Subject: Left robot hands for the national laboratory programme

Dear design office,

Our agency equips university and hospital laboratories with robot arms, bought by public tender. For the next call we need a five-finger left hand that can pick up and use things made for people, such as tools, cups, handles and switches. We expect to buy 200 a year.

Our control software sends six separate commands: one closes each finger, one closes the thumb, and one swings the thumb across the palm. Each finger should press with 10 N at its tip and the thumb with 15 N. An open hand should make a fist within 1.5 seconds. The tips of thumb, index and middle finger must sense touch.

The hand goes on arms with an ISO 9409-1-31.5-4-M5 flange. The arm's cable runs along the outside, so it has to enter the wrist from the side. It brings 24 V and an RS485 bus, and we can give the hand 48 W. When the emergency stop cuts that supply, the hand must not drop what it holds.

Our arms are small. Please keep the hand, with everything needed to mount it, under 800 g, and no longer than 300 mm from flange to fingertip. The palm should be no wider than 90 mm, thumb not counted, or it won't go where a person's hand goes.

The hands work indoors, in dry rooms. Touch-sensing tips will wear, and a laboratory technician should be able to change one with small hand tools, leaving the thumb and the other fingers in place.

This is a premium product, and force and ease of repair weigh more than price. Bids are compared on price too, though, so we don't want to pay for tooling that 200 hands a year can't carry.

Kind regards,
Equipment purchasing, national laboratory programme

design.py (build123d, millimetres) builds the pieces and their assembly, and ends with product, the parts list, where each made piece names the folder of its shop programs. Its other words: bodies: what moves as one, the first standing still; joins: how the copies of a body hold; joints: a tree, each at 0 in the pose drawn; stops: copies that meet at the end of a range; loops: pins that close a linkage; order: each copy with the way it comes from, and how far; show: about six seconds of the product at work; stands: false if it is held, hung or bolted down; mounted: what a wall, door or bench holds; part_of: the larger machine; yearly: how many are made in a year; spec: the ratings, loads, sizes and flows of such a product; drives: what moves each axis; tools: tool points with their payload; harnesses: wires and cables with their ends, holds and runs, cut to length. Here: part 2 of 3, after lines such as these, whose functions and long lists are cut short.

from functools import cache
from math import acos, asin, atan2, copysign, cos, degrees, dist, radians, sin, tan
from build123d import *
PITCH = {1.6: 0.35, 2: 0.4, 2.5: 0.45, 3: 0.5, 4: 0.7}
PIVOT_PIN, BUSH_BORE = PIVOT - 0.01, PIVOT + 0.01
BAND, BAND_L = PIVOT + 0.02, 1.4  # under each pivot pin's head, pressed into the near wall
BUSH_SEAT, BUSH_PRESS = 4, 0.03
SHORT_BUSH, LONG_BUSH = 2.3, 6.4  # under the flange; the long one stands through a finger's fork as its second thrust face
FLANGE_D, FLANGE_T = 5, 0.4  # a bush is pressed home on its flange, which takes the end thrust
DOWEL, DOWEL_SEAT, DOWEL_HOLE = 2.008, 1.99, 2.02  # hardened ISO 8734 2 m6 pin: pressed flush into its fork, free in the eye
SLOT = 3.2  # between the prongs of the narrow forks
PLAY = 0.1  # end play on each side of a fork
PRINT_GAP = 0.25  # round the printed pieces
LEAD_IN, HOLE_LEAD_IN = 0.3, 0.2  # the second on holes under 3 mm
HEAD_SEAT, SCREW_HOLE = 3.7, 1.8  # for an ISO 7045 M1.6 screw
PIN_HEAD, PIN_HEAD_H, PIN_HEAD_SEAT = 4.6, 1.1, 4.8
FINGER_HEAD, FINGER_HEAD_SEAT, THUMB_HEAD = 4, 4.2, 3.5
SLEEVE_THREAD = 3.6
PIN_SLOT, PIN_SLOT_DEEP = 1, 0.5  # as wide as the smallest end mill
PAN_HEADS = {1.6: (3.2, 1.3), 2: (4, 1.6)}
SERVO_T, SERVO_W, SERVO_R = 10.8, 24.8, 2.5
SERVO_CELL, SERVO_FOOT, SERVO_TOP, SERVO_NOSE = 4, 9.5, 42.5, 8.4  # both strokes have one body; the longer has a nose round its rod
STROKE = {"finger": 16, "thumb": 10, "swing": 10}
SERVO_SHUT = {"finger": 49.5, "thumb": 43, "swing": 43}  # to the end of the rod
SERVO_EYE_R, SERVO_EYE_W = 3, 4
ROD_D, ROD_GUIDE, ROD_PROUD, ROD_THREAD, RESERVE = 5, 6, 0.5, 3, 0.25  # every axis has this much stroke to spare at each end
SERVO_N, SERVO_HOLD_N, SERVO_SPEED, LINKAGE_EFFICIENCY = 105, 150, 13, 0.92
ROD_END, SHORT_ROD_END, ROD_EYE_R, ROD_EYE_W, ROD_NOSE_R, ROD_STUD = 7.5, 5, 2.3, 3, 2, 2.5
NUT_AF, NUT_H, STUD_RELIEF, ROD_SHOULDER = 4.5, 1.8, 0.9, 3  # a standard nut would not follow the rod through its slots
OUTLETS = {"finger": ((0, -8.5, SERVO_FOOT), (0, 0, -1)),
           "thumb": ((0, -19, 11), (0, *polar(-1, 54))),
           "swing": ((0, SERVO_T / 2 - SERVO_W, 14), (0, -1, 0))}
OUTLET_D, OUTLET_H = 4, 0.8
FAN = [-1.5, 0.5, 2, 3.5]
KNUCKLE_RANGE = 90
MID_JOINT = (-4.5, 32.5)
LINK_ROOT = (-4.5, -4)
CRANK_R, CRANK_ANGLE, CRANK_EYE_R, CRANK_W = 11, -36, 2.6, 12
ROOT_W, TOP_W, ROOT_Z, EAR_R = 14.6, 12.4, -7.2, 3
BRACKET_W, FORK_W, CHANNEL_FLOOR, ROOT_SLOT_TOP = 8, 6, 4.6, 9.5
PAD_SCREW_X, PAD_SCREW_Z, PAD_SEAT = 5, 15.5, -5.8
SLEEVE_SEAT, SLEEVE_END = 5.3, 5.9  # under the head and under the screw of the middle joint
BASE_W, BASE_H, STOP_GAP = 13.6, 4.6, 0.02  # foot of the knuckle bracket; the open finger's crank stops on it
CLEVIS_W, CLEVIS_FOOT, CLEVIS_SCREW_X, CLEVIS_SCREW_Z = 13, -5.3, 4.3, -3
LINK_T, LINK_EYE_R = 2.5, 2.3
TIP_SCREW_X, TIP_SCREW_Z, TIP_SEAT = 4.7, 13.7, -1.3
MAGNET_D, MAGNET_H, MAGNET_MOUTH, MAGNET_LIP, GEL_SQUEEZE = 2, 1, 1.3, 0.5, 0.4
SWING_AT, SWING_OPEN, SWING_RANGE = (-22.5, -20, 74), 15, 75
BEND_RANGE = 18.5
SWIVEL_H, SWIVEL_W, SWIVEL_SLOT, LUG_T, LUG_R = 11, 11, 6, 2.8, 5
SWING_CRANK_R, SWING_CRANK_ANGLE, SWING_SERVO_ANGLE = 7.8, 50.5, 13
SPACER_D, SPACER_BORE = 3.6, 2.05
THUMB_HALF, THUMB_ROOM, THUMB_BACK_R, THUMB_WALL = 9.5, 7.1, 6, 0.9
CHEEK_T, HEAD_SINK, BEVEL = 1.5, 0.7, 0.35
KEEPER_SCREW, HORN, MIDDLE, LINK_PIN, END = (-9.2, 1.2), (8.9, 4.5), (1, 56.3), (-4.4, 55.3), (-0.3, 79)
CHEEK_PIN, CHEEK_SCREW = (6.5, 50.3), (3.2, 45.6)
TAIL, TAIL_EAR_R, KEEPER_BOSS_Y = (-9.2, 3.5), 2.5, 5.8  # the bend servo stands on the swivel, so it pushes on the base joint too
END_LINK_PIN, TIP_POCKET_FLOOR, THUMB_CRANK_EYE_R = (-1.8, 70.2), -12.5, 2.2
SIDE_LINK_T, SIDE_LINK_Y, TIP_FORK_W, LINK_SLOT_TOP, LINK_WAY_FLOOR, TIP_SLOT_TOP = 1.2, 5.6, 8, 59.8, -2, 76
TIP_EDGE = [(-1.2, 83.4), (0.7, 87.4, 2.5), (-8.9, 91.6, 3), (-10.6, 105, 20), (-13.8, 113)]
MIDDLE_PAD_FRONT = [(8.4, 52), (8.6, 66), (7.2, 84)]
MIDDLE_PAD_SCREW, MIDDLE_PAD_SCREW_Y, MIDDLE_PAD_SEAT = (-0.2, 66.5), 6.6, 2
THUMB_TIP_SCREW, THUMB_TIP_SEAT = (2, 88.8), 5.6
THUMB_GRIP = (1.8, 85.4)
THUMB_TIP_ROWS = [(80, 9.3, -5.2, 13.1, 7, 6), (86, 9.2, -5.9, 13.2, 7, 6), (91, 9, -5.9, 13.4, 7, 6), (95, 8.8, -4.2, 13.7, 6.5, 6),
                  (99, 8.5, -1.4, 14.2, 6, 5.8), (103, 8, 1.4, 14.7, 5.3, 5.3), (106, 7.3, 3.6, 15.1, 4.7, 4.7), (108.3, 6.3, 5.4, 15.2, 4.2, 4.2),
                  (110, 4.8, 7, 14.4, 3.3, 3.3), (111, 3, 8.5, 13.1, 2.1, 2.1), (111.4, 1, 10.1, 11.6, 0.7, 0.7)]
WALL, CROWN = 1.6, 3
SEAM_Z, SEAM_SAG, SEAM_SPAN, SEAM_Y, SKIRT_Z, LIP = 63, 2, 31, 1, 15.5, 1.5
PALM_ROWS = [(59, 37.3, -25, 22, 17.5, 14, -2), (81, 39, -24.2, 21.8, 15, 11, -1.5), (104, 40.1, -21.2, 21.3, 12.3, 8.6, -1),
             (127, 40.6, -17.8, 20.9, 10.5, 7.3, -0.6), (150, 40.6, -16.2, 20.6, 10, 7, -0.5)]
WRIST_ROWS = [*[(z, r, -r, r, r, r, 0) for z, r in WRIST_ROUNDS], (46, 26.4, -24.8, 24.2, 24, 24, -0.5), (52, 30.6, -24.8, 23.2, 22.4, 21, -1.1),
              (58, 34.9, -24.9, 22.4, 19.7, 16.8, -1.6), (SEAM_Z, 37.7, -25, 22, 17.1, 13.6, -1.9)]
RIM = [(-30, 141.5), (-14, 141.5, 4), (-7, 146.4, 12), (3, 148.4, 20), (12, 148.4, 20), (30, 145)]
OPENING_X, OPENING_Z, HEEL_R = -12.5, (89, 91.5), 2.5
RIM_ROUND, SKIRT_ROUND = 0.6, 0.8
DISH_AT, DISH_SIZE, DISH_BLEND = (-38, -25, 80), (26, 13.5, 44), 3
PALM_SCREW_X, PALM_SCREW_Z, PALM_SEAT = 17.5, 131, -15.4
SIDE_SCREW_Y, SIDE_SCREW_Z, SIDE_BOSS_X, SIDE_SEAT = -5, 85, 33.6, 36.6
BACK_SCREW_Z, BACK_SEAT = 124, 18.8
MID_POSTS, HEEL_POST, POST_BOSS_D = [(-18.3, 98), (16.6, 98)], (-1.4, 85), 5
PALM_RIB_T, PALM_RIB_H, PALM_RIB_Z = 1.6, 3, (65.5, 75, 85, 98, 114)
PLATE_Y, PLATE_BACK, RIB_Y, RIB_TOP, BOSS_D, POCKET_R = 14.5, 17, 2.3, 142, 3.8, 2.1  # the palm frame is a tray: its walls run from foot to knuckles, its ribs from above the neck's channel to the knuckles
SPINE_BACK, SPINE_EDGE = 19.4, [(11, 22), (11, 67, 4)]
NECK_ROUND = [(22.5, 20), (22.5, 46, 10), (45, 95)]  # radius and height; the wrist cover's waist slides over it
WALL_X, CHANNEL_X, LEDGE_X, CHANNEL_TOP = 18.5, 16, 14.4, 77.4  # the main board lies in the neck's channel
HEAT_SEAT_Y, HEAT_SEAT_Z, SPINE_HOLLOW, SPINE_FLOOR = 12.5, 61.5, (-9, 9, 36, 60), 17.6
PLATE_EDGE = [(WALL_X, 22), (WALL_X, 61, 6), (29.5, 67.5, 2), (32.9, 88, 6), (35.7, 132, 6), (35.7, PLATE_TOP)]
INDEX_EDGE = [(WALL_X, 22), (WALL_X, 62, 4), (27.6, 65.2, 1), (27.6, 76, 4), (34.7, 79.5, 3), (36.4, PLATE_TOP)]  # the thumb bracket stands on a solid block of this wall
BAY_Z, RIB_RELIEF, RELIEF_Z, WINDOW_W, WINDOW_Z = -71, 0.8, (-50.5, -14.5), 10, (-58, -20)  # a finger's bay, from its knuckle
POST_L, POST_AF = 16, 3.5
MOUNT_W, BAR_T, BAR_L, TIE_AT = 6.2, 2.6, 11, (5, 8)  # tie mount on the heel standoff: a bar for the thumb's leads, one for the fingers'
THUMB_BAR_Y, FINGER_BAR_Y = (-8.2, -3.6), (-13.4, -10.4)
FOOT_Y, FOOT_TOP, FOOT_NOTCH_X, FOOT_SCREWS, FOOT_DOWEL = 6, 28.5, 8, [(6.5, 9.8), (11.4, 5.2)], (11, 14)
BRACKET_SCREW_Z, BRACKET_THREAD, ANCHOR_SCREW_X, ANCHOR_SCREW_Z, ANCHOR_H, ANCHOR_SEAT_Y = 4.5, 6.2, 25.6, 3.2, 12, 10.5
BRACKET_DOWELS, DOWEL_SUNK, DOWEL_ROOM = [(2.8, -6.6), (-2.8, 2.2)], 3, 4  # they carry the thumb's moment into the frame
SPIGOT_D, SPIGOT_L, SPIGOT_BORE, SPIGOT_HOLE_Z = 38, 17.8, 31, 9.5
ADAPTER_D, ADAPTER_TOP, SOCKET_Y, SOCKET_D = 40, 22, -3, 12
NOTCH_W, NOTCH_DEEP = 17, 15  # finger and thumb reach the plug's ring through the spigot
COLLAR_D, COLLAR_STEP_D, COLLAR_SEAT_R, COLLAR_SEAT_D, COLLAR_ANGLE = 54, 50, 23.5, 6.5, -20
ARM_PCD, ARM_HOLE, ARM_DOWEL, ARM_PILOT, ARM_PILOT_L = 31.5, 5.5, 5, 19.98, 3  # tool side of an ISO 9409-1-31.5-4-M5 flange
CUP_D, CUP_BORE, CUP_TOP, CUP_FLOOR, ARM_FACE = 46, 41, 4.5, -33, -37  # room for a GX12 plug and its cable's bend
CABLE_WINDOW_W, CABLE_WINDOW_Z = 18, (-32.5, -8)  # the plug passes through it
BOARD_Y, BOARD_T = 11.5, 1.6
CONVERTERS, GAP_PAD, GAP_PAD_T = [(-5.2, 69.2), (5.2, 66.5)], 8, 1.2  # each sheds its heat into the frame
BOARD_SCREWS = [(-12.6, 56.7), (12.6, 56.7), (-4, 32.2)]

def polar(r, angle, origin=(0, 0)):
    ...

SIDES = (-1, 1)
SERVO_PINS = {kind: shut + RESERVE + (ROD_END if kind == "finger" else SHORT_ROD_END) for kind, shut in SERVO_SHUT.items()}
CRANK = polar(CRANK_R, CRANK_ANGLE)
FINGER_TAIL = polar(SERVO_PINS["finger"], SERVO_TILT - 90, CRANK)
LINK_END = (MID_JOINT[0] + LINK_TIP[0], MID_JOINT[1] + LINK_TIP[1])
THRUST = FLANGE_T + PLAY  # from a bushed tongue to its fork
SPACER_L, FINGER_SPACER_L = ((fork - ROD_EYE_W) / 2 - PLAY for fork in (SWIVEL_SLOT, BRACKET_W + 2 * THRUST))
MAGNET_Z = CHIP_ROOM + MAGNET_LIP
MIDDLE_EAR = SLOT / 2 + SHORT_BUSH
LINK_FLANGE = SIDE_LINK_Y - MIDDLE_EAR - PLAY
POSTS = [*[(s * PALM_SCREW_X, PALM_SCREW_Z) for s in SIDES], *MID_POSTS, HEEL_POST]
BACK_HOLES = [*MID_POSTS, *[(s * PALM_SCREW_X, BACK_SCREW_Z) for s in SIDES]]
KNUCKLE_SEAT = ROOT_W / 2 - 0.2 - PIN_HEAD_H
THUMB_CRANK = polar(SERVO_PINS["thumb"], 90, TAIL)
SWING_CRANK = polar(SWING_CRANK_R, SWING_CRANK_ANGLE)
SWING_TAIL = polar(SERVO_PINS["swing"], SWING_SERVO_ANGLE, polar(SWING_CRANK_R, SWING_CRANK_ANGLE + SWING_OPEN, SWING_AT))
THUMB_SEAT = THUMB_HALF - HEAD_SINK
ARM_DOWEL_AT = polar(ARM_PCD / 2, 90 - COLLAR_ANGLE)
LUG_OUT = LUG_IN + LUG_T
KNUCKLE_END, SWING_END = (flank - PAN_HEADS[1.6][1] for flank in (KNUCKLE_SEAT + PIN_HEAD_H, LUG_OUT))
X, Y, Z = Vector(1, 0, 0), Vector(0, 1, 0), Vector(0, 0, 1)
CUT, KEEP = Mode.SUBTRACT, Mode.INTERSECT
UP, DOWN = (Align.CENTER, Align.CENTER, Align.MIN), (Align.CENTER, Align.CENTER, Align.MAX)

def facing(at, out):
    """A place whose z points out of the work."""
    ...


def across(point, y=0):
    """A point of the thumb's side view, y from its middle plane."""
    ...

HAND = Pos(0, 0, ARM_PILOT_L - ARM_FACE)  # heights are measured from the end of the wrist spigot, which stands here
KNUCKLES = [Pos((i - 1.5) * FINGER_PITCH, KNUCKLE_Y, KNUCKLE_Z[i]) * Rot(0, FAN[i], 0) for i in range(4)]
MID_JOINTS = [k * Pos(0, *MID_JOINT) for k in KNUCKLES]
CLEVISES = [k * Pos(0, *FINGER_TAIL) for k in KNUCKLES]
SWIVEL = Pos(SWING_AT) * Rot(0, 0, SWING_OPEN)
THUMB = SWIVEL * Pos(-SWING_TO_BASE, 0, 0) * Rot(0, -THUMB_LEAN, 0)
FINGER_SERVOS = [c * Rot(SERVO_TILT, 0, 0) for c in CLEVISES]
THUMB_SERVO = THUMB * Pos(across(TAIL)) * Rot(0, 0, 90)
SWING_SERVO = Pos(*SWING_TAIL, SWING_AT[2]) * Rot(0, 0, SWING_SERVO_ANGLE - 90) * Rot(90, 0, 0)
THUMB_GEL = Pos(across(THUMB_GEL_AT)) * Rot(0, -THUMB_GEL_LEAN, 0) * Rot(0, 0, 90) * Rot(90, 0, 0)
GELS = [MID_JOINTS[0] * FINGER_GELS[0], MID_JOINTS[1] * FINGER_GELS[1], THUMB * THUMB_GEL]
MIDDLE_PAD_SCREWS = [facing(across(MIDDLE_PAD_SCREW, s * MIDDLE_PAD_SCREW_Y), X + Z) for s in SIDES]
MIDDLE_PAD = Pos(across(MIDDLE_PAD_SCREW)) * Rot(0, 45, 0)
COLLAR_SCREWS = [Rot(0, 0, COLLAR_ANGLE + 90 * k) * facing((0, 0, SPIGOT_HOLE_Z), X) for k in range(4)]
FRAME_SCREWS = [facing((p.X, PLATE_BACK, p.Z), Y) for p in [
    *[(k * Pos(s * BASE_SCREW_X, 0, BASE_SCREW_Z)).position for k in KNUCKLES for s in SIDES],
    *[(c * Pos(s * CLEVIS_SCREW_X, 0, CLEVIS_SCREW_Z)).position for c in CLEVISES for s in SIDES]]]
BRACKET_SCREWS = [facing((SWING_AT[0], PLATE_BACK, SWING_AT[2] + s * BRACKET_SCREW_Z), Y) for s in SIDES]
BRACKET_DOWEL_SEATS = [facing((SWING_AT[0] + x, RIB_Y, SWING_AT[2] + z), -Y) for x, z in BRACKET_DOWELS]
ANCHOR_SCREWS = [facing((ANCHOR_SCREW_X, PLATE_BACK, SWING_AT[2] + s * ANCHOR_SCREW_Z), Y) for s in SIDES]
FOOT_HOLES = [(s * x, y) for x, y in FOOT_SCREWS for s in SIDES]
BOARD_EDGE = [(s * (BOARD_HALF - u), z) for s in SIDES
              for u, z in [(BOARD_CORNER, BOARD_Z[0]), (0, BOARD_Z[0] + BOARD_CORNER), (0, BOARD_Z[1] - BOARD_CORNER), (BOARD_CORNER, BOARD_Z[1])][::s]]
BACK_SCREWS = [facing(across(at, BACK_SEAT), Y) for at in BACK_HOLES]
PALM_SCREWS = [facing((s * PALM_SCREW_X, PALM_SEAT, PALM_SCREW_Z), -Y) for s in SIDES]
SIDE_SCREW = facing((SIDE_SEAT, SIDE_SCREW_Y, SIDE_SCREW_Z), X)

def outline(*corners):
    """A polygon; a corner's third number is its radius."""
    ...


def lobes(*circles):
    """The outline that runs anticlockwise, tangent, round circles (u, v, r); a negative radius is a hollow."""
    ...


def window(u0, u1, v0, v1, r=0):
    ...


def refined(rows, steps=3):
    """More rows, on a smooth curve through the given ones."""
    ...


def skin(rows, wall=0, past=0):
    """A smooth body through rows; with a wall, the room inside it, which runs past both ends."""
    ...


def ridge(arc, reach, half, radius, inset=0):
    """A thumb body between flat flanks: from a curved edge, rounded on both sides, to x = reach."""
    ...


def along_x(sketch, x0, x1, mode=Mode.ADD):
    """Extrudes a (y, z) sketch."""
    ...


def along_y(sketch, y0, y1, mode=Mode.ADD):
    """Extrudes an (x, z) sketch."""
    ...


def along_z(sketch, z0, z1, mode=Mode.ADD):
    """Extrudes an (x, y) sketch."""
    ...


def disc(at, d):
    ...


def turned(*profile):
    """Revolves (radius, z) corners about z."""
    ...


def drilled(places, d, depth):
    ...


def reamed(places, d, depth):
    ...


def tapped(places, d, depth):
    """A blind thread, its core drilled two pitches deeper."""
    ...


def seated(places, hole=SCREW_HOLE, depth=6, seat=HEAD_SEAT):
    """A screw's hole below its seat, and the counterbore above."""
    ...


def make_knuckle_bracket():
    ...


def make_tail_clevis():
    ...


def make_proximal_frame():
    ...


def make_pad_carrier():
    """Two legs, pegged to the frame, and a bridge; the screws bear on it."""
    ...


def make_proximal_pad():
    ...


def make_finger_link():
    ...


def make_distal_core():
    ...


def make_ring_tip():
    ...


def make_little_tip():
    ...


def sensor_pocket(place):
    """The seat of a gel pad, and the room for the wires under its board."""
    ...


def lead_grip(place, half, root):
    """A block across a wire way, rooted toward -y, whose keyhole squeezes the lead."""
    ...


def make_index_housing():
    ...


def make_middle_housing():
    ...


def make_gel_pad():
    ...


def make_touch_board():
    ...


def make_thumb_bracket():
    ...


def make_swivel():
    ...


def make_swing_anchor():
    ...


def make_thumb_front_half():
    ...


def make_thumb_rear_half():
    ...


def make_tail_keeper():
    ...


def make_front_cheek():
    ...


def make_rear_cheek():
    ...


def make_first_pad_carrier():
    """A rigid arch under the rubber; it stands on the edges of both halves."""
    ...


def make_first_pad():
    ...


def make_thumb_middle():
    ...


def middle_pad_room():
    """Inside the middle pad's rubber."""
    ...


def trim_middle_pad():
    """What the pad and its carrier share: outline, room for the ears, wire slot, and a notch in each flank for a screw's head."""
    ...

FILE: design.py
def make_middle_pad_carrier():
    """Two blocks that lie in the middle segment's vee, and a bridge over link and wires; the screws bear on it."""
    with BuildPart() as carrier:
        add(middle_pad_room())
        trim_middle_pad()
        along_y(outline((-8, 50), (6.3, 50), (6.3, 68), (5.5, 76), (5.5, 90), (-8, 90)), -2, 2, CUT)
        along_y(outline((-8, 66), (-1.5, 66), (4.5, 72.5), (4.5, 90), (-8, 90)), -TIP_FORK_W / 2 - 0.3, TIP_FORK_W / 2 + 0.3, CUT)
        drilled([p * Pos(0, 0, MIDDLE_PAD_SEAT) for p in MIDDLE_PAD_SCREWS], SCREW_HOLE, 3)
    return carrier.part


def make_middle_pad():
    with BuildPart() as pad:
        add(ridge(MIDDLE_PAD_FRONT, -8, THUMB_HALF, 8))
        add(middle_pad_room(), mode=CUT)
        trim_middle_pad()
    with BuildPart() as upright:  # its own z runs along its screws
        add(pad.part.solid().transform_shape(Matrix(MIDDLE_PAD.inverse().wrapped.Transformation())))
    return upright.part


@cache
def thumb_tip_skin():
    return skin(THUMB_TIP_ROWS).rotate(Axis.Z, 90)


def tip_fork(grow=0):
    return lobes((*END, EAR_R + grow), (*THUMB_TIP_SCREW, 1.9 + grow), (-10, 90.7 + grow, 0), (*END_LINK_PIN, 2.2 + grow))


def make_thumb_tip():
    with BuildPart() as tip:
        add(thumb_tip_skin())
        along_y(outline((-19, 83.7), (-7.5, 80.3, 12), (-3, 81.6), *TIP_EDGE, (-19, 113)), -12, 12, KEEP)
        along_y(tip_fork(), -TIP_FORK_W / 2, TIP_FORK_W / 2)
        along_z(window(-12, 12, -SLOT / 2, SLOT / 2), 66, TIP_SLOT_TOP, CUT)
        along_y(window(-3, 8, TIP_SLOT_TOP, 95), -SLOT / 2, SLOT / 2, CUT)  # wire slot
        reamed([facing(across(END, s * TIP_FORK_W / 2), Y * s) for s in SIDES], BUSH_SEAT, TIP_FORK_W / 2)
        reamed([facing(across(END_LINK_PIN, -TIP_FORK_W / 2), -Y)], DOWEL_SEAT, TIP_FORK_W)
        along_y(disc(THUMB_TIP_SCREW, 1.6), -12, 12, CUT)
    return tip.part


def make_thumb_housing():
    with BuildPart() as housing:
        add(thumb_tip_skin())
        along_y(outline(*TIP_EDGE, (10, 113), (10, 92), (4.6, 83.8, 2)), -12, 12, KEEP)
        along_y(tip_fork(PRINT_GAP), -TIP_FORK_W / 2 - PLAY, TIP_FORK_W / 2 + PLAY, CUT)
        sensor_pocket(THUMB_GEL)
        along_y(window(-3, 4.4, 80, 91.5), -1.9, 1.9, CUT)  # wire way
        lead_grip(Pos(across(THUMB_GRIP)) * Rot(0, 0, 90), SLOT / 2 - PLAY, 3)
        seated([facing(across(THUMB_TIP_SCREW, s * THUMB_TIP_SEAT), Y * s) for s in SIDES], depth=3)
    return housing.part


def make_side_link():
    length = dist(HORN, LINK_PIN)
    with BuildPart() as link:
        along_z(lobes((0, 0, 2.5), (6, -7.4, -6), (length - 4, -4.4, -3), (length, 0, 2.8), (length - 4, 4.4, -3), (6, 7.4, -6)), 0, SIDE_LINK_T)
        reamed([(0, 0, SIDE_LINK_T)], DOWEL_HOLE, SIDE_LINK_T)
        reamed([(length, 0, SIDE_LINK_T)], BUSH_SEAT, SIDE_LINK_T)
    return link.part


def make_end_link():
    with BuildPart() as link:
        along_z(lobes((*CHEEK_PIN, 2.8), (*END_LINK_PIN, LINK_EYE_R), (*MIDDLE, -2.2)), 0, LINK_T)
        reamed([(*CHEEK_PIN, LINK_T)], BUSH_SEAT, LINK_T)
        reamed([(*END_LINK_PIN, LINK_T)], DOWEL_HOLE, LINK_T)
    return link.part


# ---------------------------------------------------------------- palm and wrist
def pocket(areas, bosses):
    """Areas that are milled as one round their bosses, with the cutter's radius in every corner."""
    with BuildSketch() as sketch:
        add(areas)
        add(bosses, mode=CUT)
        offset(amount=-POCKET_R)
        offset(amount=POCKET_R)
    return sketch.sketch


def make_palm_frame():
    flat = [Pos(k.position.X, k.position.Z) * Rot(0, 0, -fan) for k, fan in zip(KNUCKLES, FAN)]
    foot, bay, anchor_top = (CLEVIS_W + PLAY) / 2, (BASE_W + PLAY) / 2, SWING_AT[2] + ANCHOR_H / 2
    board_bosses = [lobes((x, z, 2.2), (x + u, z + v, 2.2)) for (x, z), (u, v) in zip(BOARD_SCREWS, ((-5, 0), (5, 0), (0, -5)))]
    post_bosses = [lobes(*[(s * PALM_SCREW_X, z, BOSS_D / 2) for z in (BACK_SCREW_Z, PALM_SCREW_Z)]) for s in SIDES]
    with BuildPart() as frame:
        for right, left, back in ((PLATE_EDGE, INDEX_EDGE, PLATE_BACK), (SPINE_EDGE, SPINE_EDGE, SPINE_BACK)):
            along_y(outline(*right, *[(-u, *rest) for u, *rest in left[::-1]]), RIB_Y, back)
        revolve(Plane.XZ * outline((0, NECK_ROUND[0][1]), *NECK_ROUND, (NECK_ROUND[-1][0], 150), (0, 150)), Axis.Z, 180, mode=KEEP)
        along_y(window(-CHANNEL_X, CHANNEL_X, FOOT_TOP, CHANNEL_TOP, POCKET_R), 0, BOARD_Y, CUT)
        for top, floor in ((CHANNEL_TOP, HEAT_SEAT_Y), (HEAT_SEAT_Z, PLATE_Y)):
            along_y(pocket([window(-LEDGE_X, LEDGE_X, FOOT_TOP, top)], board_bosses), 0, floor, CUT)
        along_y(window(*SPINE_HOLLOW, POCKET_R), 0, SPINE_FLOOR, CUT)
        along_y(window(-FOOT_NOTCH_X, FOOT_NOTCH_X, 0, FOOT_TOP + 1), 0, FOOT_Y, CUT)  # clear of the connector's nut
        for i, place in enumerate(flat):  # a bay for each finger: seats for clevis and bracket, thinner ribs and a window between them
            areas = window(-foot, foot, BAY_Z, RELIEF_Z[0]), window(-bay - RIB_RELIEF * (i > 0), bay + RIB_RELIEF * (i < 3), *RELIEF_Z), window(-bay, bay, RELIEF_Z[1], 0)
            along_y(pocket([place * area for area in areas], post_bosses), 0, PLATE_Y, CUT)
            along_y(place * window(-WINDOW_W / 2, WINDOW_W / 2, *WINDOW_Z, 3.5), 0, PLATE_BACK, CUT)
        along_y(window(WALL_X, 40, 40, anchor_top + 4), 0, ANCHOR_SEAT_Y, CUT)  # seat of the swing anchor
        along_y(window(-40, 40, RIB_TOP, 150), 0, PLATE_Y, CUT)  # clear of the fingers' roots
        tapped([facing(across(at, BOARD_Y), -Y) for at in BOARD_SCREWS], 2, 4)
        drilled([facing(across(at, PLATE_BACK), Y) for at in BOARD_SCREWS[:2]], 2 - PITCH[2], PLATE_BACK - BOARD_Y)  # beside the spine the cores go through
        tapped([facing(across(at, RIB_Y), -Y) for at in POSTS], 2, 4.8)
        tapped([facing(across(at, PLATE_BACK), Y) for at in BACK_HOLES], 2, 4)
        with Locations(*FRAME_SCREWS, *BRACKET_SCREWS, *ANCHOR_SCREWS):
            CounterSinkHole(1.35, 2.8, PLATE_BACK - RIB_Y, 90)  # ISO 10642 M2.5
        drilled([facing((*at, ADAPTER_TOP), -Z) for at in FOOT_HOLES], 3, FOOT_TOP - ADAPTER_TOP)
        reamed([facing((s * FOOT_DOWEL[0], FOOT_DOWEL[1], ADAPTER_TOP), -Z) for s in SIDES], DOWEL_HOLE, 4)
        reamed(BRACKET_DOWEL_SEATS, DOWEL_SEAT, DOWEL_SUNK)
    return frame.part


def make_tie_mount():
    """It slides on to the heel standoff, and the palm shell shuts it in; the heads of its bars keep the ties on."""
    half, neck = MOUNT_W / 2, BAR_L - 1.4
    with BuildPart() as mount:
        along_y(window(-half, half, -half, half, 2), RIB_Y - POST_L + PRINT_GAP, RIB_Y)
        along_y(outline((0, half), (0, half - BAR_T), (neck, half - BAR_T), (neck, half - BAR_T - 1), (BAR_L, half - BAR_T - 1), (BAR_L, half, 1.2)), *THUMB_BAR_Y)
        y0, y1 = FINGER_BAR_Y
        along_x(outline((y0, 0), (y1, 0), (y1, neck), (y1 + 1, neck), (y1 + 1, BAR_L), (y0, BAR_L, 1.2)), -half, half)
        along_y(Rot(0, 0, 30) * hexagon(POST_AF + PRINT_GAP), -POST_L, POST_L, CUT)
    return mount.part


def make_wrist_adapter():
    spigot, bore, flange = SPIGOT_D / 2 - 0.02, SPIGOT_BORE / 2, ADAPTER_D / 2
    with BuildPart() as adapter:
        turned((0, SPIGOT_L), (bore, SPIGOT_L), (bore, 0.5), (bore + 0.5, 0), (spigot - 0.8, 0), (spigot, 0.8), (spigot, SPIGOT_L), (flange, SPIGOT_L),
               (flange, ADAPTER_TOP - 0.5), (flange - 0.5, ADAPTER_TOP), (0, ADAPTER_TOP))
        drilled([p * Pos(0, 0, SPIGOT_D / 2) for p in COLLAR_SCREWS], 3, 5)
        drilled([(0, SOCKET_Y, ADAPTER_TOP)], SOCKET_D + 0.2, 6)
        drilled([(*at, ADAPTER_TOP) for at in FOOT_HOLES], 3.4, 6)
        reamed([(s * FOOT_DOWEL[0], FOOT_DOWEL[1], ADAPTER_TOP) for s in SIDES], DOWEL_SEAT, 3)
        along_z(Rot(0, 0, COLLAR_ANGLE - 45) * window(-ADAPTER_D, ADAPTER_D, -NOTCH_W / 2, NOTCH_W / 2), 0, NOTCH_DEEP, CUT)
    return adapter.part


def make_arm_collar():
    """A cup that is bolted to the arm from inside; the hand is plugged in and then set into it."""
    bore, outer, step, cup, room, pilot = SPIGOT_D / 2, COLLAR_D / 2, COLLAR_STEP_D / 2, CUP_D / 2, CUP_BORE / 2, ARM_PILOT / 2
    end = ARM_FACE - ARM_PILOT_L
    with BuildPart() as collar:
        turned((0, end), (pilot - 0.5, end), (pilot, end + 0.5), (pilot, ARM_FACE), (cup - 0.5, ARM_FACE), (cup, ARM_FACE + 0.5), (cup, CUP_TOP + cup - outer), (outer, CUP_TOP),
               (outer, SKIRT_Z), (step, SKIRT_Z), (step, SPIGOT_L - 0.5), (step - 0.5, SPIGOT_L), (bore + 0.8, SPIGOT_L), (bore, SPIGOT_L - 0.8),
               (bore, 0), (room, 0), (room, CUP_FLOOR), (0, CUP_FLOOR))
        seated([Rot(0, 0, 90 * k) * facing((COLLAR_SEAT_R, 0, SPIGOT_HOLE_Z), X) for k in range(4)], 3.4, 6, COLLAR_SEAT_D)
        along_y(window(-CABLE_WINDOW_W / 2, CABLE_WINDOW_W / 2, *CABLE_WINDOW_Z, 7), 0, outer, CUT)
        drilled([facing((*polar(ARM_PCD / 2, 45 + 90 * k - COLLAR_ANGLE), ARM_FACE), -Z) for k in range(4)], ARM_HOLE, CUP_FLOOR - ARM_FACE)
        reamed([facing((*ARM_DOWEL_AT, ARM_FACE), -Z)], ARM_DOWEL, CUP_FLOOR - ARM_FACE)
    return collar.part


def dish(grow=0):
    """The relief in which the thumb's pad swings."""
    ball = Solid.make_sphere(1).rotate(Axis.Z, -90)
    a, b, c = (size + grow for size in DISH_SIZE)
    return ball.transform_geometry(Matrix([[a, 0, 0, DISH_AT[0]], [0, b, 0, DISH_AT[1]], [0, 0, c, DISH_AT[2]], [0, 0, 0, 1]]))


def rounded_rim(shell):
    """Cuts a shell off at the knuckles and rounds the outer edge."""
    along_x(outline(*RIM, (30, 160), (-30, 160)), -50, 50, CUT)
    outside = skin(PALM_ROWS).shell()
    fillet([e for e in shell.edges() if e.bounding_box().min.Z > RIM[0][1] - 0.5 and outside.distance_to(e @ 0.5) < 0.01], RIM_ROUND)


def below_seam():
    """What lies under the seam between shells and wrist cover, which sags in the middle."""
    with BuildSketch() as sketch:
        with BuildLine():
            sag = ThreePointArc((-SEAM_SPAN, SEAM_Z), (0, SEAM_Z - SEAM_SAG), (SEAM_SPAN, SEAM_Z))
            Polyline(sag @ 1, (50, SEAM_Z), (50, 0), (-50, 0), (-50, SEAM_Z), sag @ 0)
        make_face()
    return sketch.sketch


def lip(z0, z1, y0, y1, inset, inner=WALL + 1.2):
    """A band inside the palm's wall that laps a seam."""
    with BuildPart() as band:
        add(skin(PALM_ROWS, inset, 1))
        add(skin(PALM_ROWS, inner, 2), mode=CUT)
        along_x(window(y0, y1, z0, z1), -50, 50, KEEP)
    return band.part


def make_palm_shell():
    half, (low, *_, high) = PALM_RIB_T / 2, PALM_RIB_Z
    with BuildPart() as ribs:
        for z in PALM_RIB_Z:
            along_y(window(OPENING_X + 2, 45, z - half, z + half), -30, RIB_Y - POST_L - 1)
        along_y(window(OPENING_X - 2, OPENING_X + 2.3, PALM_ROWS[0][0], MID_POSTS[0][1] + half), -30, RIB_Y - POST_L - 1)
        for x in (HEEL_POST[0], PALM_SCREW_X):
            along_y(window(x - half, x + half, low, high), -30, RIB_Y - POST_L - 1)
        add(skin(PALM_ROWS, WALL + PALM_RIB_H, 2), mode=CUT)
    with BuildPart() as room:
        add(skin(PALM_ROWS, WALL, 1))
        add(dish(WALL), mode=CUT)
        add(ribs.part, mode=CUT)
        for at in POSTS[2:]:  # these bosses bear on the lower standoffs
            along_y(disc(at, POST_BOSS_D), -30, RIB_Y - POST_L, CUT)
    with BuildPart() as shell:
        add(skin(PALM_ROWS))
        add(dish(), mode=CUT)
        hollow = shell.faces().sort_by_distance(Vector(DISH_AT) + (10, 12, 0))[0]
        fillet([e for e in hollow.edges() if e.center().Z > PALM_ROWS[0][0] + 0.1], DISH_BLEND)
        add(room.part, mode=CUT)
        rounded_rim(shell)
        along_y(below_seam(), -40, 40, CUT)
        along_x(window(SEAM_Y - PRINT_GAP, 40, 50, 160), -50, 50, CUT)
        along_y(outline((-50, OPENING_Z[0]), (-22, OPENING_Z[0], 20), (OPENING_X, OPENING_Z[1], 1), (OPENING_X + 0.9, SEAM_Z - SEAM_SAG, HEEL_R),
                        (50, SEAM_Z - SEAM_SAG - 1), (50, 160), (-50, 160)), -40, 10, KEEP)
        for at in POSTS[:2]:
            along_y(disc(at, 6.4), PALM_SEAT - 0.8, RIB_Y - POST_L)
        along_x(disc((SIDE_SCREW_Y, SIDE_SCREW_Z), 6), SIDE_BOSS_X, SIDE_SEAT + 0.3)
        seated(PALM_SCREWS, 2.4, 3, 4.4)
        seated([SIDE_SCREW], depth=3)
    return shell.part


def make_back_shell():
    with BuildPart() as shell:
        add(skin(PALM_ROWS))
        add(skin(PALM_ROWS, WALL, 1), mode=CUT)
        rounded_rim(shell)
        along_y(below_seam(), -40, 40, CUT)
        along_x(window(-40, SEAM_Y, 50, 160), -50, 50, CUT)
        add(lip(94, 140, SEAM_Y + 0.3, SEAM_Y + 3, WALL / 2))
        add(lip(95, 139, SEAM_Y - LIP, SEAM_Y + 0.3, WALL + PRINT_GAP))
        for place in BACK_SCREWS:
            along_y(disc((place.position.X, place.position.Z), 7), PLATE_BACK, BACK_SEAT + 0.8)
        seated(BACK_SCREWS, 2.4, 3, 4.4)
    return shell.part


def make_wrist_cover():
    rows, bore = refined(WRIST_ROWS), COLLAR_STEP_D / 2 + PRINT_GAP
    with BuildPart() as rim:  # it laps inside the back shell
        add(lip(SEAM_Z - 0.6, SEAM_Z + LIP, SEAM_Y + 1, 13, WALL + PRINT_GAP))
    with BuildPart() as root:
        add(lip(SEAM_Z - SEAM_SAG - 1.5, SEAM_Z, -30, -15, WALL - 0.3))
        along_y(below_seam(), -40, 0, KEEP)
    with BuildPart() as heel:  # and backs the palm's lower edge
        add(lip(SEAM_Z - SEAM_SAG - 1, SEAM_Z + LIP - 0.5, -30, -15, WALL + PRINT_GAP, WALL + 1.9))
        add(root.part)
        along_y(window(OPENING_X + 3, PALM_SCREW_X + 2, 50, 70), -40, 0, KEEP)
    with BuildPart() as cover:
        add(skin(rows))
        add(skin(rows, WALL + 0.3, 0.05), mode=CUT)
        along_y(below_seam(), -40, 40, KEEP)
        fillet(cover.faces().sort_by(Axis.Z)[0].outer_wire().edges(), SKIRT_ROUND)
        turned((bore, SKIRT_Z), (bore + 2.3, SKIRT_Z), (bore + 2.3, SKIRT_Z + 4), (bore, SKIRT_Z + 2))  # it stands on the collar
        add(rim.part)
        add(heel.part)
    return cover.part


def make_main_board():
    with BuildPart() as board:
        along_z(outline(*BOARD_EDGE), 0, BOARD_T)
        drilled([(*at, BOARD_T) for at in BOARD_SCREWS], 2.2, BOARD_T)
    return board.part


# ---------------------------------------------------------------- turned small parts
def bush(length, flange=FLANGE_T):
    """Its flange bears on z = 0; the flange's bevel leads it into its fork."""
    bore, outer, rim = BUSH_BORE / 2, (BUSH_SEAT + BUSH_PRESS) / 2, FLANGE_D / 2
    with BuildPart() as ring:
        turned((bore, HOLE_LEAD_IN - flange), (bore + HOLE_LEAD_IN, -flange), (rim - HOLE_LEAD_IN, -flange), (rim, HOLE_LEAD_IN - flange), (rim, 0),
               (outer, 0), (outer, length - LEAD_IN), (outer - 0.15, length), (bore, length))
    return ring.part


def make_short_bush():
    return bush(SHORT_BUSH)


def make_long_bush():
    return bush(LONG_BUSH)


def make_link_bush():
    """Its long flange spaces a side link from the middle segment's ear."""
    return bush(SIDE_LINK_T, LINK_FLANGE)


def spacer(length):
    """Two keep a rod end in the middle of its fork."""
    with BuildPart() as ring:
        along_z(disc((0, 0), SPACER_D), 0, length)
        drilled([(0, 0, length)], SPACER_BORE, length)
    return ring.part


def make_crank_spacer():
    return spacer(SPACER_L)


def make_finger_spacer():
    return spacer(FINGER_SPACER_L)

def headed_pin(shank, head=PIN_HEAD, high=PIN_HEAD_H, slotted=True):
    """A pivot pin that lies in both walls of its fork: a head, a band that is pressed in, and M1.6 in its far end."""
    r = PIVOT_PIN / 2
    with BuildPart() as pin:
        turned((0, -shank), (r - 0.1, -shank), (r, LEAD_IN - shank), (r, -BAND_L), (BAND / 2, -BAND_L), (BAND / 2, 0), (head / 2, 0), (head / 2, high), (0, high))
        if slotted:
            along_x(window(-PIN_SLOT / 2, PIN_SLOT / 2, high - PIN_SLOT_DEEP, 2), -3, 3, CUT)
        tapped([facing((0, 0, -shank), -Z)], 1.6, SLEEVE_THREAD)
    return pin.part


KNUCKLE_SHANK = KNUCKLE_SEAT + KNUCKLE_END
SWING_SHANK = LUG_OUT + SWING_END
FINGER_SHANK, THUMB_SHANK = SLEEVE_SEAT + SLEEVE_END, 2 * THUMB_SEAT


def make_finger_sleeve():
    return headed_pin(FINGER_SHANK, FINGER_HEAD)


def make_thumb_sleeve():  # its head lies on the thumb's far side
    return headed_pin(THUMB_SHANK, THUMB_HEAD, HEAD_SINK, False)


def make_knuckle_pin():
    return headed_pin(KNUCKLE_SHANK)


def make_swing_pin():
    return headed_pin(SWING_SHANK)


def rod_end(length):
    """An eye on an M3 stud, from the end of the servo's rod; it is set on a gauge to the nearest half turn, within 0.13, and locked by its nut."""
    relief = ROD_SHOULDER - STUD_RELIEF
    with BuildPart() as end:
        turned((0, -ROD_STUD), (1.2, -ROD_STUD), (1.5, LEAD_IN - ROD_STUD), (1.5, relief), (1.15, relief), (1.15, ROD_SHOULDER), (ROD_EYE_R, ROD_SHOULDER),
               (ROD_EYE_R, length + ROD_EYE_R, ROD_NOSE_R), (0, length + ROD_EYE_R))
        for s in SIDES:
            along_x(window(-3, 3, ROD_SHOULDER, length + 3), s * ROD_EYE_W / 2, s * 3, CUT)
        reamed([facing((ROD_EYE_W / 2, 0, length), X)], DOWEL_HOLE, ROD_EYE_W)
    return end.part


def make_rod_end():
    return rod_end(ROD_END)


def make_short_rod_end():
    return rod_end(SHORT_ROD_END)


def make_lock_nut():
    """It is drawn against the rod's face with 0.25 N m, while a collet holds the rod."""
    with BuildPart() as nut:
        along_z(hexagon(NUT_AF), 0, NUT_H)
        drilled([(0, 0, NUT_H)], 3, NUT_H)
    return nut.part


# ---------------------------------------------------------------- bought parts
def servo_case(kind):
    """Motor, reducer, lead screw, position track, force cell and driver in one case."""
    half, nose, top = SERVO_T / 2, SERVO_NOSE / 2, SERVO_SHUT[kind] - ROD_PROUD
    with BuildPart() as case:
        along_z(window(-half, half, half - SERVO_W, half, SERVO_R), SERVO_FOOT, SERVO_TOP)
        if top > SERVO_TOP:
            along_z(window(-nose, nose, -nose, nose, SERVO_R), SERVO_TOP, top)
        for k in range(6):
            for s in SIDES:
                along_x(window(-16, 2, 19 + 2 * k, 20 + 2 * k), s * (half - 0.3), s * 6, CUT)
        along_z(disc((0, 0), 10), SERVO_CELL, SERVO_FOOT)
        eye = along_y if kind == "swing" else along_x
        eye(lobes((0, 0, SERVO_EYE_R), (SERVO_EYE_R, SERVO_CELL, 0), (-SERVO_EYE_R, SERVO_CELL, 0)), -SERVO_EYE_W / 2, SERVO_EYE_W / 2)
        eye(disc((0, 0), DOWEL_HOLE), -3, 3, CUT)
        with Locations(facing(*OUTLETS[kind]) * Pos(0, 0, OUTLET_H)):
            Cylinder(OUTLET_D / 2, 3, align=DOWN)
        nut = SERVO_SHUT[kind] - STROKE[kind] - ROD_GUIDE
        along_z(disc((0, 0), ROD_D + 0.06), nut, top, CUT)
        along_z(window(-3.05, 3.05, -3.05, 3.05), nut, nut + 3 + STROKE[kind], CUT)
    return case.part


def servo_rod(kind):
    length = STROKE[kind] + ROD_GUIDE
    with BuildPart() as rod:
        Cylinder(ROD_D / 2, length, align=DOWN)
        along_z(window(-3, 3, -3, 3), -length, 3 - length)
        drilled([(0, 0, 0)], 3, ROD_THREAD)
    return rod.part


def pan_screw(d, length):
    across_head, high = PAN_HEADS[d]
    with BuildPart() as screw:
        turned((0, -length), (d / 2 - 0.2, -length), (d / 2, 0.2 - length), (d / 2, 0), (across_head / 2, 0), (across_head / 2, high, 0.62 * high), (0, high))
        for cut in (along_x, along_y):
            cut(outline((-0.55 * d, high), (-0.15 * d, 0.3), (0.15 * d, 0.3), (0.55 * d, high)), -0.13 * d, 0.13 * d, CUT)
    return screw.part


def hexagon(across_flats):
    with BuildSketch() as sketch:
        RegularPolygon(across_flats / 2, 6, major_radius=False)
    return sketch.sketch


def cap_screw(length):
    with BuildPart() as screw:
        turned((0, -length), (1.2, -length), (1.5, 0.3 - length), (1.5, 0), (2.75, 0), (2.75, 3, 0.3), (0, 3))
        along_z(hexagon(2.5), 1.4, 3, CUT)
    return screw.part


def sunk_screw(length):
    with BuildPart() as screw:
        turned((0, -length), (1, -length), (1.25, 0.25 - length), (1.25, -1.55), (2.8, 0), (0, 0))
        along_z(hexagon(1.5), -1.1, 0, CUT)
    return screw.part


def dowel(length):
    with BuildPart() as pin:
        Cylinder(DOWEL / 2, length, align=UP)
        chamfer(pin.edges().filter_by(GeomType.CIRCLE), 0.2)
    return pin.part


def standoff():
    with BuildPart() as post:
        along_z(hexagon(POST_AF), 0, POST_L)
        Cylinder(1, 4, align=DOWN)
        drilled([(0, 0, POST_L)], 2, 5)
    return post.part


def magnet():
    with BuildPart() as button:
        Cylinder(MAGNET_D / 2, MAGNET_H, align=UP)
    return button.part


def gap_pad():
    with BuildPart() as pad:
        Box(GAP_PAD, GAP_PAD, GAP_PAD_T, align=UP)
    return pad.part


SOCKET_THREAD = 7.5


def socket():
    """GX12 five-pin panel plug; its flange bears on z = 0."""
    with BuildPart() as body:
        turned((0, -2), (4.8, -2), (4.8, -8), (SOCKET_D / 2, -8), (SOCKET_D / 2, -1.5), (7.5, -1.5), (7.5, 0), (SOCKET_D / 2, 0), (SOCKET_D / 2, SOCKET_THREAD), (0, SOCKET_THREAD))
        with Locations((0, 0, -2)), PolarLocations(2.6, 5):
            Cylinder(0.5, 5, align=DOWN)
    return body.part


def socket_nut():
    with BuildPart() as nut:
        along_z(hexagon(15), 0, 2.5)
        along_z(disc((0, 0), SOCKET_D), 0, 2.5, CUT)
    return nut.part


# ---------------------------------------------------------------- assembly
def pin_x(point, length):
    """A pin or bush of that length, centred across a finger."""
    return facing((length / 2, *point), -X)


def pin_y(point, y):
    """A pin or bush that points from y toward the thumb's middle plane."""
    return THUMB * facing(across(point, y), Y * (-1 if y > 0 else 1))


def bearing_of(a, b):
    return degrees(atan2(b[1] - a[1], b[0] - a[0]))


THUMB_PIVOTS = [(0, 0), CHEEK_PIN, MIDDLE, LINK_PIN, END]
ROD_OUT = {kind: Pos(0, 0, shut + RESERVE) for kind, shut in SERVO_SHUT.items()}

if __name__ == "__main__":
    bracket, clevis, frame, pad, link, core = make_knuckle_bracket(), make_tail_clevis(), make_proximal_frame(), make_proximal_pad(), make_finger_link(), make_distal_core()
    short_bush, long_bush, finger_sleeve, thumb_sleeve, knuckle_pin = make_short_bush(), make_long_bush(), make_finger_sleeve(), make_thumb_sleeve(), make_knuckle_pin()
    gel, touch_board, side_link, eye = make_gel_pad(), make_touch_board(), make_side_link(), make_rod_end()
    carrier, link_bush, short_eye = make_pad_carrier(), make_link_bush(), make_short_rod_end()
    crank_spacer, finger_spacer, lock_nut = make_crank_spacer(), make_finger_spacer(), make_lock_nut()
    case, rod, post, button, heat_pad = servo_case("finger"), servo_rod("finger"), standoff(), magnet(), gap_pad()
    pan = {length: pan_screw(1.6, length) for length in (3, 4, 5, 6)}
    pins = {length: dowel(length) for length in (6, 8, 10, 12, 14)}
    sunk = {length: sunk_screw(length) for length in (6, 10, 20)}
    shell_screw, collar_screw, foot_screw = pan_screw(2, 5), cap_screw(8), cap_screw(10)
    assembly = Compound(children=[
        Location() * make_wrist_adapter(),  # Wrist adapter-1
        Rot(0, 0, COLLAR_ANGLE) * make_arm_collar(),  # Arm collar-1
        Location() * make_palm_frame(),  # Palm frame-1
        Location() * make_palm_shell(),  # Palm shell-1
        Location() * make_back_shell(),  # Back shell-1
        Location() * make_wrist_cover(),  # Wrist cover-1
        Pos(0, BOARD_Y, 0) * Rot(90, 0, 0) * make_main_board(),  # Main board-1
        Pos(0, SOCKET_Y, SPIGOT_L) * socket(),  # Connector-1
        Pos(0, SOCKET_Y, ADAPTER_TOP) * socket_nut(),  # Connector nut-1
        *[Pos(across(at, RIB_Y)) * Rot(90, 0, 30) * post for at in POSTS],  # Standoff
        Pos(across(HEEL_POST)) * make_tie_mount(),  # Tie mount-1
        *[facing(across(at, HEAT_SEAT_Y), -Y) * heat_pad for at in CONVERTERS],  # Gap pad
        *[k * bracket for k in KNUCKLES],  # Knuckle bracket
        *[k * frame for k in KNUCKLES],  # Proximal frame
        *[k * carrier for k in KNUCKLES],  # Pad carrier
        *[k * pad for k in KNUCKLES],  # Proximal pad
        *[k * Plane.YZ.location * Pos(*LINK_ROOT, -LINK_T / 2) * Rot(0, 0, bearing_of(LINK_ROOT, LINK_END)) * link for k in KNUCKLES],  # Finger link
        *[m * core for m in MID_JOINTS],  # Distal core
        MID_JOINTS[0] * make_index_housing(),  # Index housing-1
        MID_JOINTS[1] * make_middle_housing(),  # Middle housing-1
        MID_JOINTS[2] * make_ring_tip(),  # Ring tip-1
        MID_JOINTS[3] * make_little_tip(),  # Little tip-1
        *[g * gel for g in GELS],  # Gel pad
        *[g * touch_board for g in GELS],  # Touch board
        *[g * Pos(0, 0, MAGNET_Z) * button for g in GELS],  # Magnet
        *[c * clevis for c in CLEVISES],  # Tail clevis
        *[p * case for p in FINGER_SERVOS],  # Finger servo
        *[p * ROD_OUT["finger"] * rod for p in FINGER_SERVOS],  # Finger servo rod
        THUMB_SERVO * servo_case("thumb"),  # Thumb servo-1
        THUMB_SERVO * ROD_OUT["thumb"] * servo_rod("thumb"),  # Thumb servo rod-1
        SWING_SERVO * servo_case("swing"),  # Swing servo-1
        SWING_SERVO * ROD_OUT["swing"] * servo_rod("swing"),  # Swing servo rod-1
        *[p * ROD_OUT["finger"] * eye for p in FINGER_SERVOS],  # Rod end
        SWING_SERVO * ROD_OUT["swing"] * Rot(0, 0, -90) * short_eye,  # Short rod end-1
        THUMB_SERVO * ROD_OUT["thumb"] * short_eye,  # Short rod end-2
        *[SWIVEL * facing((*SWING_CRANK, s * SWIVEL_SLOT / 2), Z * -s) * crank_spacer for s in SIDES],  # Crank spacer
        *[k * facing((s * (BRACKET_W / 2 + THRUST), *CRANK), X * -s) * finger_spacer for k in KNUCKLES for s in SIDES],  # Finger spacer
        *[p * ROD_OUT["finger"] * Rot(0, 0, 30) * lock_nut for p in FINGER_SERVOS],  # Lock nut
        SWING_SERVO * ROD_OUT["swing"] * lock_nut,  # Lock nut-5
        THUMB_SERVO * ROD_OUT["thumb"] * lock_nut,  # Lock nut-6
        Pos(SWING_AT) * make_thumb_bracket(),  # Thumb bracket-1
        Pos(0, 0, SWING_AT[2]) * make_swing_anchor(),  # Swing anchor-1
        SWIVEL * make_swivel(),  # Swivel-1
        THUMB * make_thumb_front_half(),  # Thumb front half-1
        THUMB * make_thumb_rear_half(),  # Thumb rear half-1
        THUMB * make_front_cheek(),  # Front cheek-1
        THUMB * make_rear_cheek(),  # Rear cheek-1
        THUMB * make_tail_keeper(),  # Tail keeper-1
        THUMB * make_first_pad_carrier(),  # First pad carrier-1
        THUMB * make_first_pad(),  # First pad-1
        THUMB * make_thumb_middle(),  # Thumb middle-1
        THUMB * make_middle_pad_carrier(),  # Middle pad carrier-1
        THUMB * MIDDLE_PAD * make_middle_pad(),  # Middle pad-1
        THUMB * make_thumb_tip(),  # Thumb tip-1
        THUMB * make_thumb_housing(),  # Thumb housing-1
        *[THUMB * Plane.XZ.location * Pos(*HORN, -s * (SIDE_LINK_Y + SIDE_LINK_T)) * Rot(0, 0, bearing_of(HORN, LINK_PIN)) * Rot(90 - 90 * s, 0, 0) * side_link for s in SIDES],  # Side link
        THUMB * Plane.XZ.location * Pos(0, 0, -LINK_T / 2) * make_end_link(),  # End link-1
        *[k * facing((s * BRACKET_W / 2, 0, 0), X * -s) * short_bush for k in KNUCKLES for s in SIDES],  # Short bush
        *[SWIVEL * facing((0, 0, s * SWIVEL_H / 2), Z * -s) * short_bush for s in SIDES],  # Short bush
        *[pin_y(p, s * y) * short_bush for p, y in ((MIDDLE, MIDDLE_EAR), (END, TIP_FORK_W / 2)) for s in SIDES],  # Short bush
        pin_y(CHEEK_PIN, -LINK_T / 2) * short_bush,  # Short bush-15
        *[THUMB * facing(across(LINK_PIN, s * SIDE_LINK_Y), Y * s) * link_bush for s in SIDES],  # Link bush
        *[k * pin_x(MID_JOINT, FORK_W) * long_bush for k in KNUCKLES],  # Long bush
        *[pin_y((0, 0), s * (THUMB_ROOM - THRUST)) * long_bush for s in SIDES],  # Long bush
        *[k * facing((KNUCKLE_SEAT, 0, 0), X) * Rot(0, 0, 30) * knuckle_pin for k in KNUCKLES],  # Knuckle pin
        Pos(SWING_AT) * Pos(0, 0, LUG_OUT) * make_swing_pin(),  # Swing pin-1
        *[k * facing((SLEEVE_SEAT, *MID_JOINT), X) * finger_sleeve for k in KNUCKLES],  # Finger sleeve
        *[THUMB * facing(across(p, THUMB_SEAT), Y) * thumb_sleeve for p in THUMB_PIVOTS],  # Thumb sleeve
        *[k * pin_x(LINK_ROOT, 8) * pins[8] for k in KNUCKLES],  # Link pin
        pin_y(END_LINK_PIN, 4) * pins[8],  # Link pin-5
        *[k * pin_x(LINK_END, 6) * pins[6] for k in KNUCKLES],  # Fork pin
        *[k * pin_x(CRANK, CRANK_W) * pins[12] for k in KNUCKLES],  # Crank pin
        *[k * pin_x(FINGER_TAIL, CLEVIS_W) * pins[12] for k in KNUCKLES],  # Tail pin
        pin_y(THUMB_CRANK, -MIDDLE_EAR) * pins[8],  # Thumb crank pin-1
        pin_y(HORN, 7) * pins[14],  # Horn pin-1
        pin_y(TAIL, -5) * pins[10],  # Thumb tail pin-1
        SWIVEL * Pos(*SWING_CRANK, -SWIVEL_H / 2) * pins[10],  # Swing servo pin-1
        Pos(*SWING_TAIL, SWING_AT[2] - ANCHOR_H / 2) * pins[10],  # Swing servo pin-2
        *[Pos(s * FOOT_DOWEL[0], FOOT_DOWEL[1], ADAPTER_TOP - 3) * pins[6] for s in SIDES],  # Foot dowel
        *[p * Pos(0, 0, -DOWEL_SUNK) * pins[6] for p in BRACKET_DOWEL_SEATS],  # Bracket dowel
        *[k * facing((-SLEEVE_END, *MID_JOINT), -X) * pan[3] for k in KNUCKLES],  # Joint screw
        *[k * facing((-KNUCKLE_END, 0, 0), -X) * pan[3] for k in KNUCKLES],  # Pin screw
        Pos(SWING_AT) * facing((0, 0, -SWING_END), -Z) * pan[3],  # Pin screw-5
        *[THUMB * facing(across(p, -THUMB_SEAT), -Y) * pan[3] for p in [*THUMB_PIVOTS, KEEPER_SCREW, CHEEK_SCREW]],  # Thumb screw
        THUMB * facing(across(CHEEK_SCREW, THUMB_SEAT), Y) * pan[3],  # Thumb screw-8
        *[k * facing((s * PAD_SCREW_X, PAD_SEAT, PAD_SCREW_Z), -Y) * pan[5] for k in KNUCKLES for s in SIDES],  # Pad screw
        *[THUMB * p * Pos(0, 0, MIDDLE_PAD_SEAT) * pan[5] for p in MIDDLE_PAD_SCREWS],  # Pad screw
        *[m * facing((s * TIP_SCREW_X, TIP_SEAT, TIP_SCREW_Z), -Y) * pan[6] for m in MID_JOINTS[:2] for s in SIDES],  # Housing screw
        *[THUMB * facing(across(THUMB_TIP_SCREW, s * THUMB_TIP_SEAT), Y * s) * pan[4] for s in SIDES],  # Thumb housing screw
        SIDE_SCREW * pan[6],  # Side screw-1
        *[p * shell_screw for p in [*PALM_SCREWS, *BACK_SCREWS]],  # Shell screw
        *[facing(across(at, BOARD_Y - BOARD_T), -Y) * shell_screw for at in BOARD_SCREWS],  # Board screw
        *[p * sunk[6] for p in FRAME_SCREWS],  # Frame screw
        *[p * sunk[10] for p in ANCHOR_SCREWS],  # Anchor screw
        *[p * sunk[20] for p in BRACKET_SCREWS],  # Bracket screw
        *[facing((*at, SPIGOT_L), -Z) * foot_screw for at in FOOT_HOLES],  # Foot screw
        *[p * Pos(0, 0, COLLAR_SEAT_R) * collar_screw for p in COLLAR_SCREWS],  # Collar screw
    ])
    assembly.move(HAND)


# ---------------------------------------------------------------- product
def made(material, finish, *names):
    return {name: {"folder": name.lower().replace(" ", "_"), "material": material, "finish": finish} for name in names}


def bought(size, *names):
    return {name: {"bought": size, "finish": "stainless steel"} for name in names}


def dowels(length, *names):
    return {name: {"bought": f"hardened dowel pin ISO 8734, 2 m6 x {length}, type A, 60 HRC", "material": "bearing steel 100Cr6", "finish": "stainless steel"} for name in names}


def thread(male, d, z0, z1):
    return {"male": male, "d": d, "pitch": PITCH.get(d, 1), "from": [0, 0, z0], "to": [0, 0, z1]}


def servo(name, kind, build):
    unit = f"micro linear servo actuator, folded, lead screw, {STROKE[kind]} mm stroke, {SERVO_N} N, 8 V 0.8 A, {build}"
    case, rod = {10: (29, 3), 16: (32, 4)}[STROKE[kind]]
    return {name: {"bought": unit, "material": "aluminium", "finish": "aluminium", "grams": case},
            name + " rod": {"bought": unit, "material": "stainless steel", "finish": "stainless steel", "grams": rod, "threads": [thread(False, 3, 0, -ROD_THREAD)]}}


PIECES = {
    **made("aluminium 6061-T6", "aluminium", "Wrist adapter", "Arm collar", "Swing anchor", "Thumb front half", "Thumb rear half", "Tail keeper"),
    **made("aluminium 7075-T6", "aluminium", "Palm frame", "Knuckle bracket", "Tail clevis", "Proximal frame", "Distal core", "Thumb bracket", "Swivel",
           "Front cheek", "Rear cheek", "Thumb middle", "Thumb tip"),
    **made("resin", "white paint", "Palm shell", "Back shell", "Wrist cover"),
    **made("resin", "#202221 paint", "Index housing", "Middle housing", "Thumb housing"),
    **made("resin", "#454a47 plastic", "Pad carrier", "First pad carrier", "Middle pad carrier", "Tie mount"),
    **made("rubber NBR", "#454a47 rubber", "Proximal pad", "Ring tip", "Little tip", "First pad", "Middle pad"),
    **made("silicone", "#3d4b55 plastic", "Gel pad"),
    **made("stainless steel 304", "stainless steel", "Finger link", "Side link", "End link"),
    **made("stainless steel 303", "stainless steel", "Rod end", "Short rod end", "Lock nut"),
    **made("stainless steel 420", "stainless steel", "Knuckle pin", "Swing pin", "Finger sleeve", "Thumb sleeve"),
    **made("phosphor bronze", "tin", "Short bush", "Long bush", "Link bush", "Crank spacer", "Finger spacer"),
    **made("FR4", "black plastic", "Main board", "Touch board"),
    **servo("Finger servo", "finger", "lead at the tail"), **servo("Thumb servo", "thumb", "lead at the corner"), **servo("Swing servo", "swing", "crossed eye"),
    **dowels(6, "Fork pin", "Foot dowel", "Bracket dowel"), **dowels(8, "Link pin", "Thumb crank pin"), **dowels(10, "Swing servo pin", "Thumb tail pin"),
    **dowels(12, "Crank pin", "Tail pin"), **dowels(14, "Horn pin"),
    **bought("ISO7045 M1.6x3", "Joint screw", "Pin screw", "Thumb screw"), **bought("ISO7045 M1.6x4", "Thumb housing screw"),
    **bought("ISO7045 M1.6x5", "Pad screw"), **bought("ISO7045 M1.6x6", "Housing screw", "Side screw"), **bought("ISO7045 M2x5", "Shell screw", "Board screw"),
    **bought("ISO10642 M2.5x6", "Frame screw"), **bought("ISO10642 M2.5x10", "Anchor screw"), **bought("ISO10642 M2.5x20", "Bracket screw"),
    **bought("ISO4762 M3x10", "Foot screw"), **bought("ISO4762 M3x8", "Collar screw"),
    "Gap pad": {"bought": "self-adhesive thermal gap pad 8 x 8 x 1.2, 6 W/mK, insulating", "material": "silicone", "finish": "grey rubber", "grams": 0.2},
    "Magnet": {"bought": "MAGNET 2x1"},
    "Standoff": {"bought": f"hexagon spacer M2 x {POST_L}, male-female", "material": "aluminium", "finish": "aluminium", "grams": 0.45,
                 "threads": [thread(True, 2, 0, -4), thread(False, 2, POST_L, POST_L - 5)]},
    "Connector": {"bought": "GX12 five-pin panel connector, 5 A", "material": "zinc", "finish": "chrome", "grams": 7, "threads": [thread(True, SOCKET_D, 0, SOCKET_THREAD)]},
    "Connector nut": {"bought": "panel nut M12 x 1", "material": "brass", "finish": "chrome", "grams": 1.7, "threads": [thread(False, SOCKET_D, 0, 2.5)]},
}
PIECES["Rod end"]["threads"] = PIECES["Short rod end"]["threads"] = [thread(True, 3, ROD_SHOULDER - STUD_RELIEF, -ROD_STUD)]
PIECES["Lock nut"]["threads"] = [thread(False, 3, 0, NUT_H)]


def copies(name, *numbers):
    return [f"{name}-{n}" for n in numbers]


def point(place, *at):
    return [round(v, 3) for v in (HAND * place * Pos(*at)).position]


def way(place, *direction):
    return [round(v, 5) for v in ((place * Pos(*direction)).position - place.position).normalized()]


def swung(p, about, angle):
    return polar(dist(p, about), bearing_of(about, p) + angle, about)


def linked(root, pin, pivot, moved_root):
    """How far a link from root turns pin about pivot, once the root has moved."""
    def pin_angle(r):
        a, b, c = dist(pivot, r), dist(pivot, pin), dist(root, pin)
        hand = 1 if (bearing_of(pivot, pin) - bearing_of(pivot, root)) % 360 < 180 else -1
        return bearing_of(pivot, r) + hand * degrees(acos((a * a + b * b - c * c) / (2 * a * b)))
    return pin_angle(moved_root) - pin_angle(root)


MID_RANGE = linked(LINK_ROOT, LINK_END, MID_JOINT, swung(LINK_ROOT, (0, 0), -KNUCKLE_RANGE))
THUMB_MIDDLE_RANGE = -linked(HORN, LINK_PIN, MIDDLE, swung(HORN, (0, 0), BEND_RANGE))
THUMB_END_RANGE = -linked(CHEEK_PIN, END_LINK_PIN, END, swung(CHEEK_PIN, MIDDLE, THUMB_MIDDLE_RANGE))
FINGER_STROKE = dist(FINGER_TAIL, swung(CRANK, (0, 0), KNUCKLE_RANGE)) - SERVO_PINS["finger"]
BEND_STROKE = dist(swung(TAIL, (0, 0), BEND_RANGE), swung(THUMB_CRANK, MIDDLE, -THUMB_MIDDLE_RANGE)) - SERVO_PINS["thumb"]
SWING_STROKE = 2 * SWING_CRANK_R * sin(radians(SWING_RANGE / 2))

BODIES, JOINS, JOINTS, LOOPS, STOPS, DRIVES, TOOLS, ORDER = {"palm": ["Palm frame-1"]}, [], [], [], [], [], [], []


def hinge(name, on, moves, at, axis, end=None, **more):
    JOINTS.append({"name": name, "type": "hinge", "on": on, "moves": moves, "at": at, "axis": axis, **({"range": [0, round(end, 1)]} if end else {}), **more})
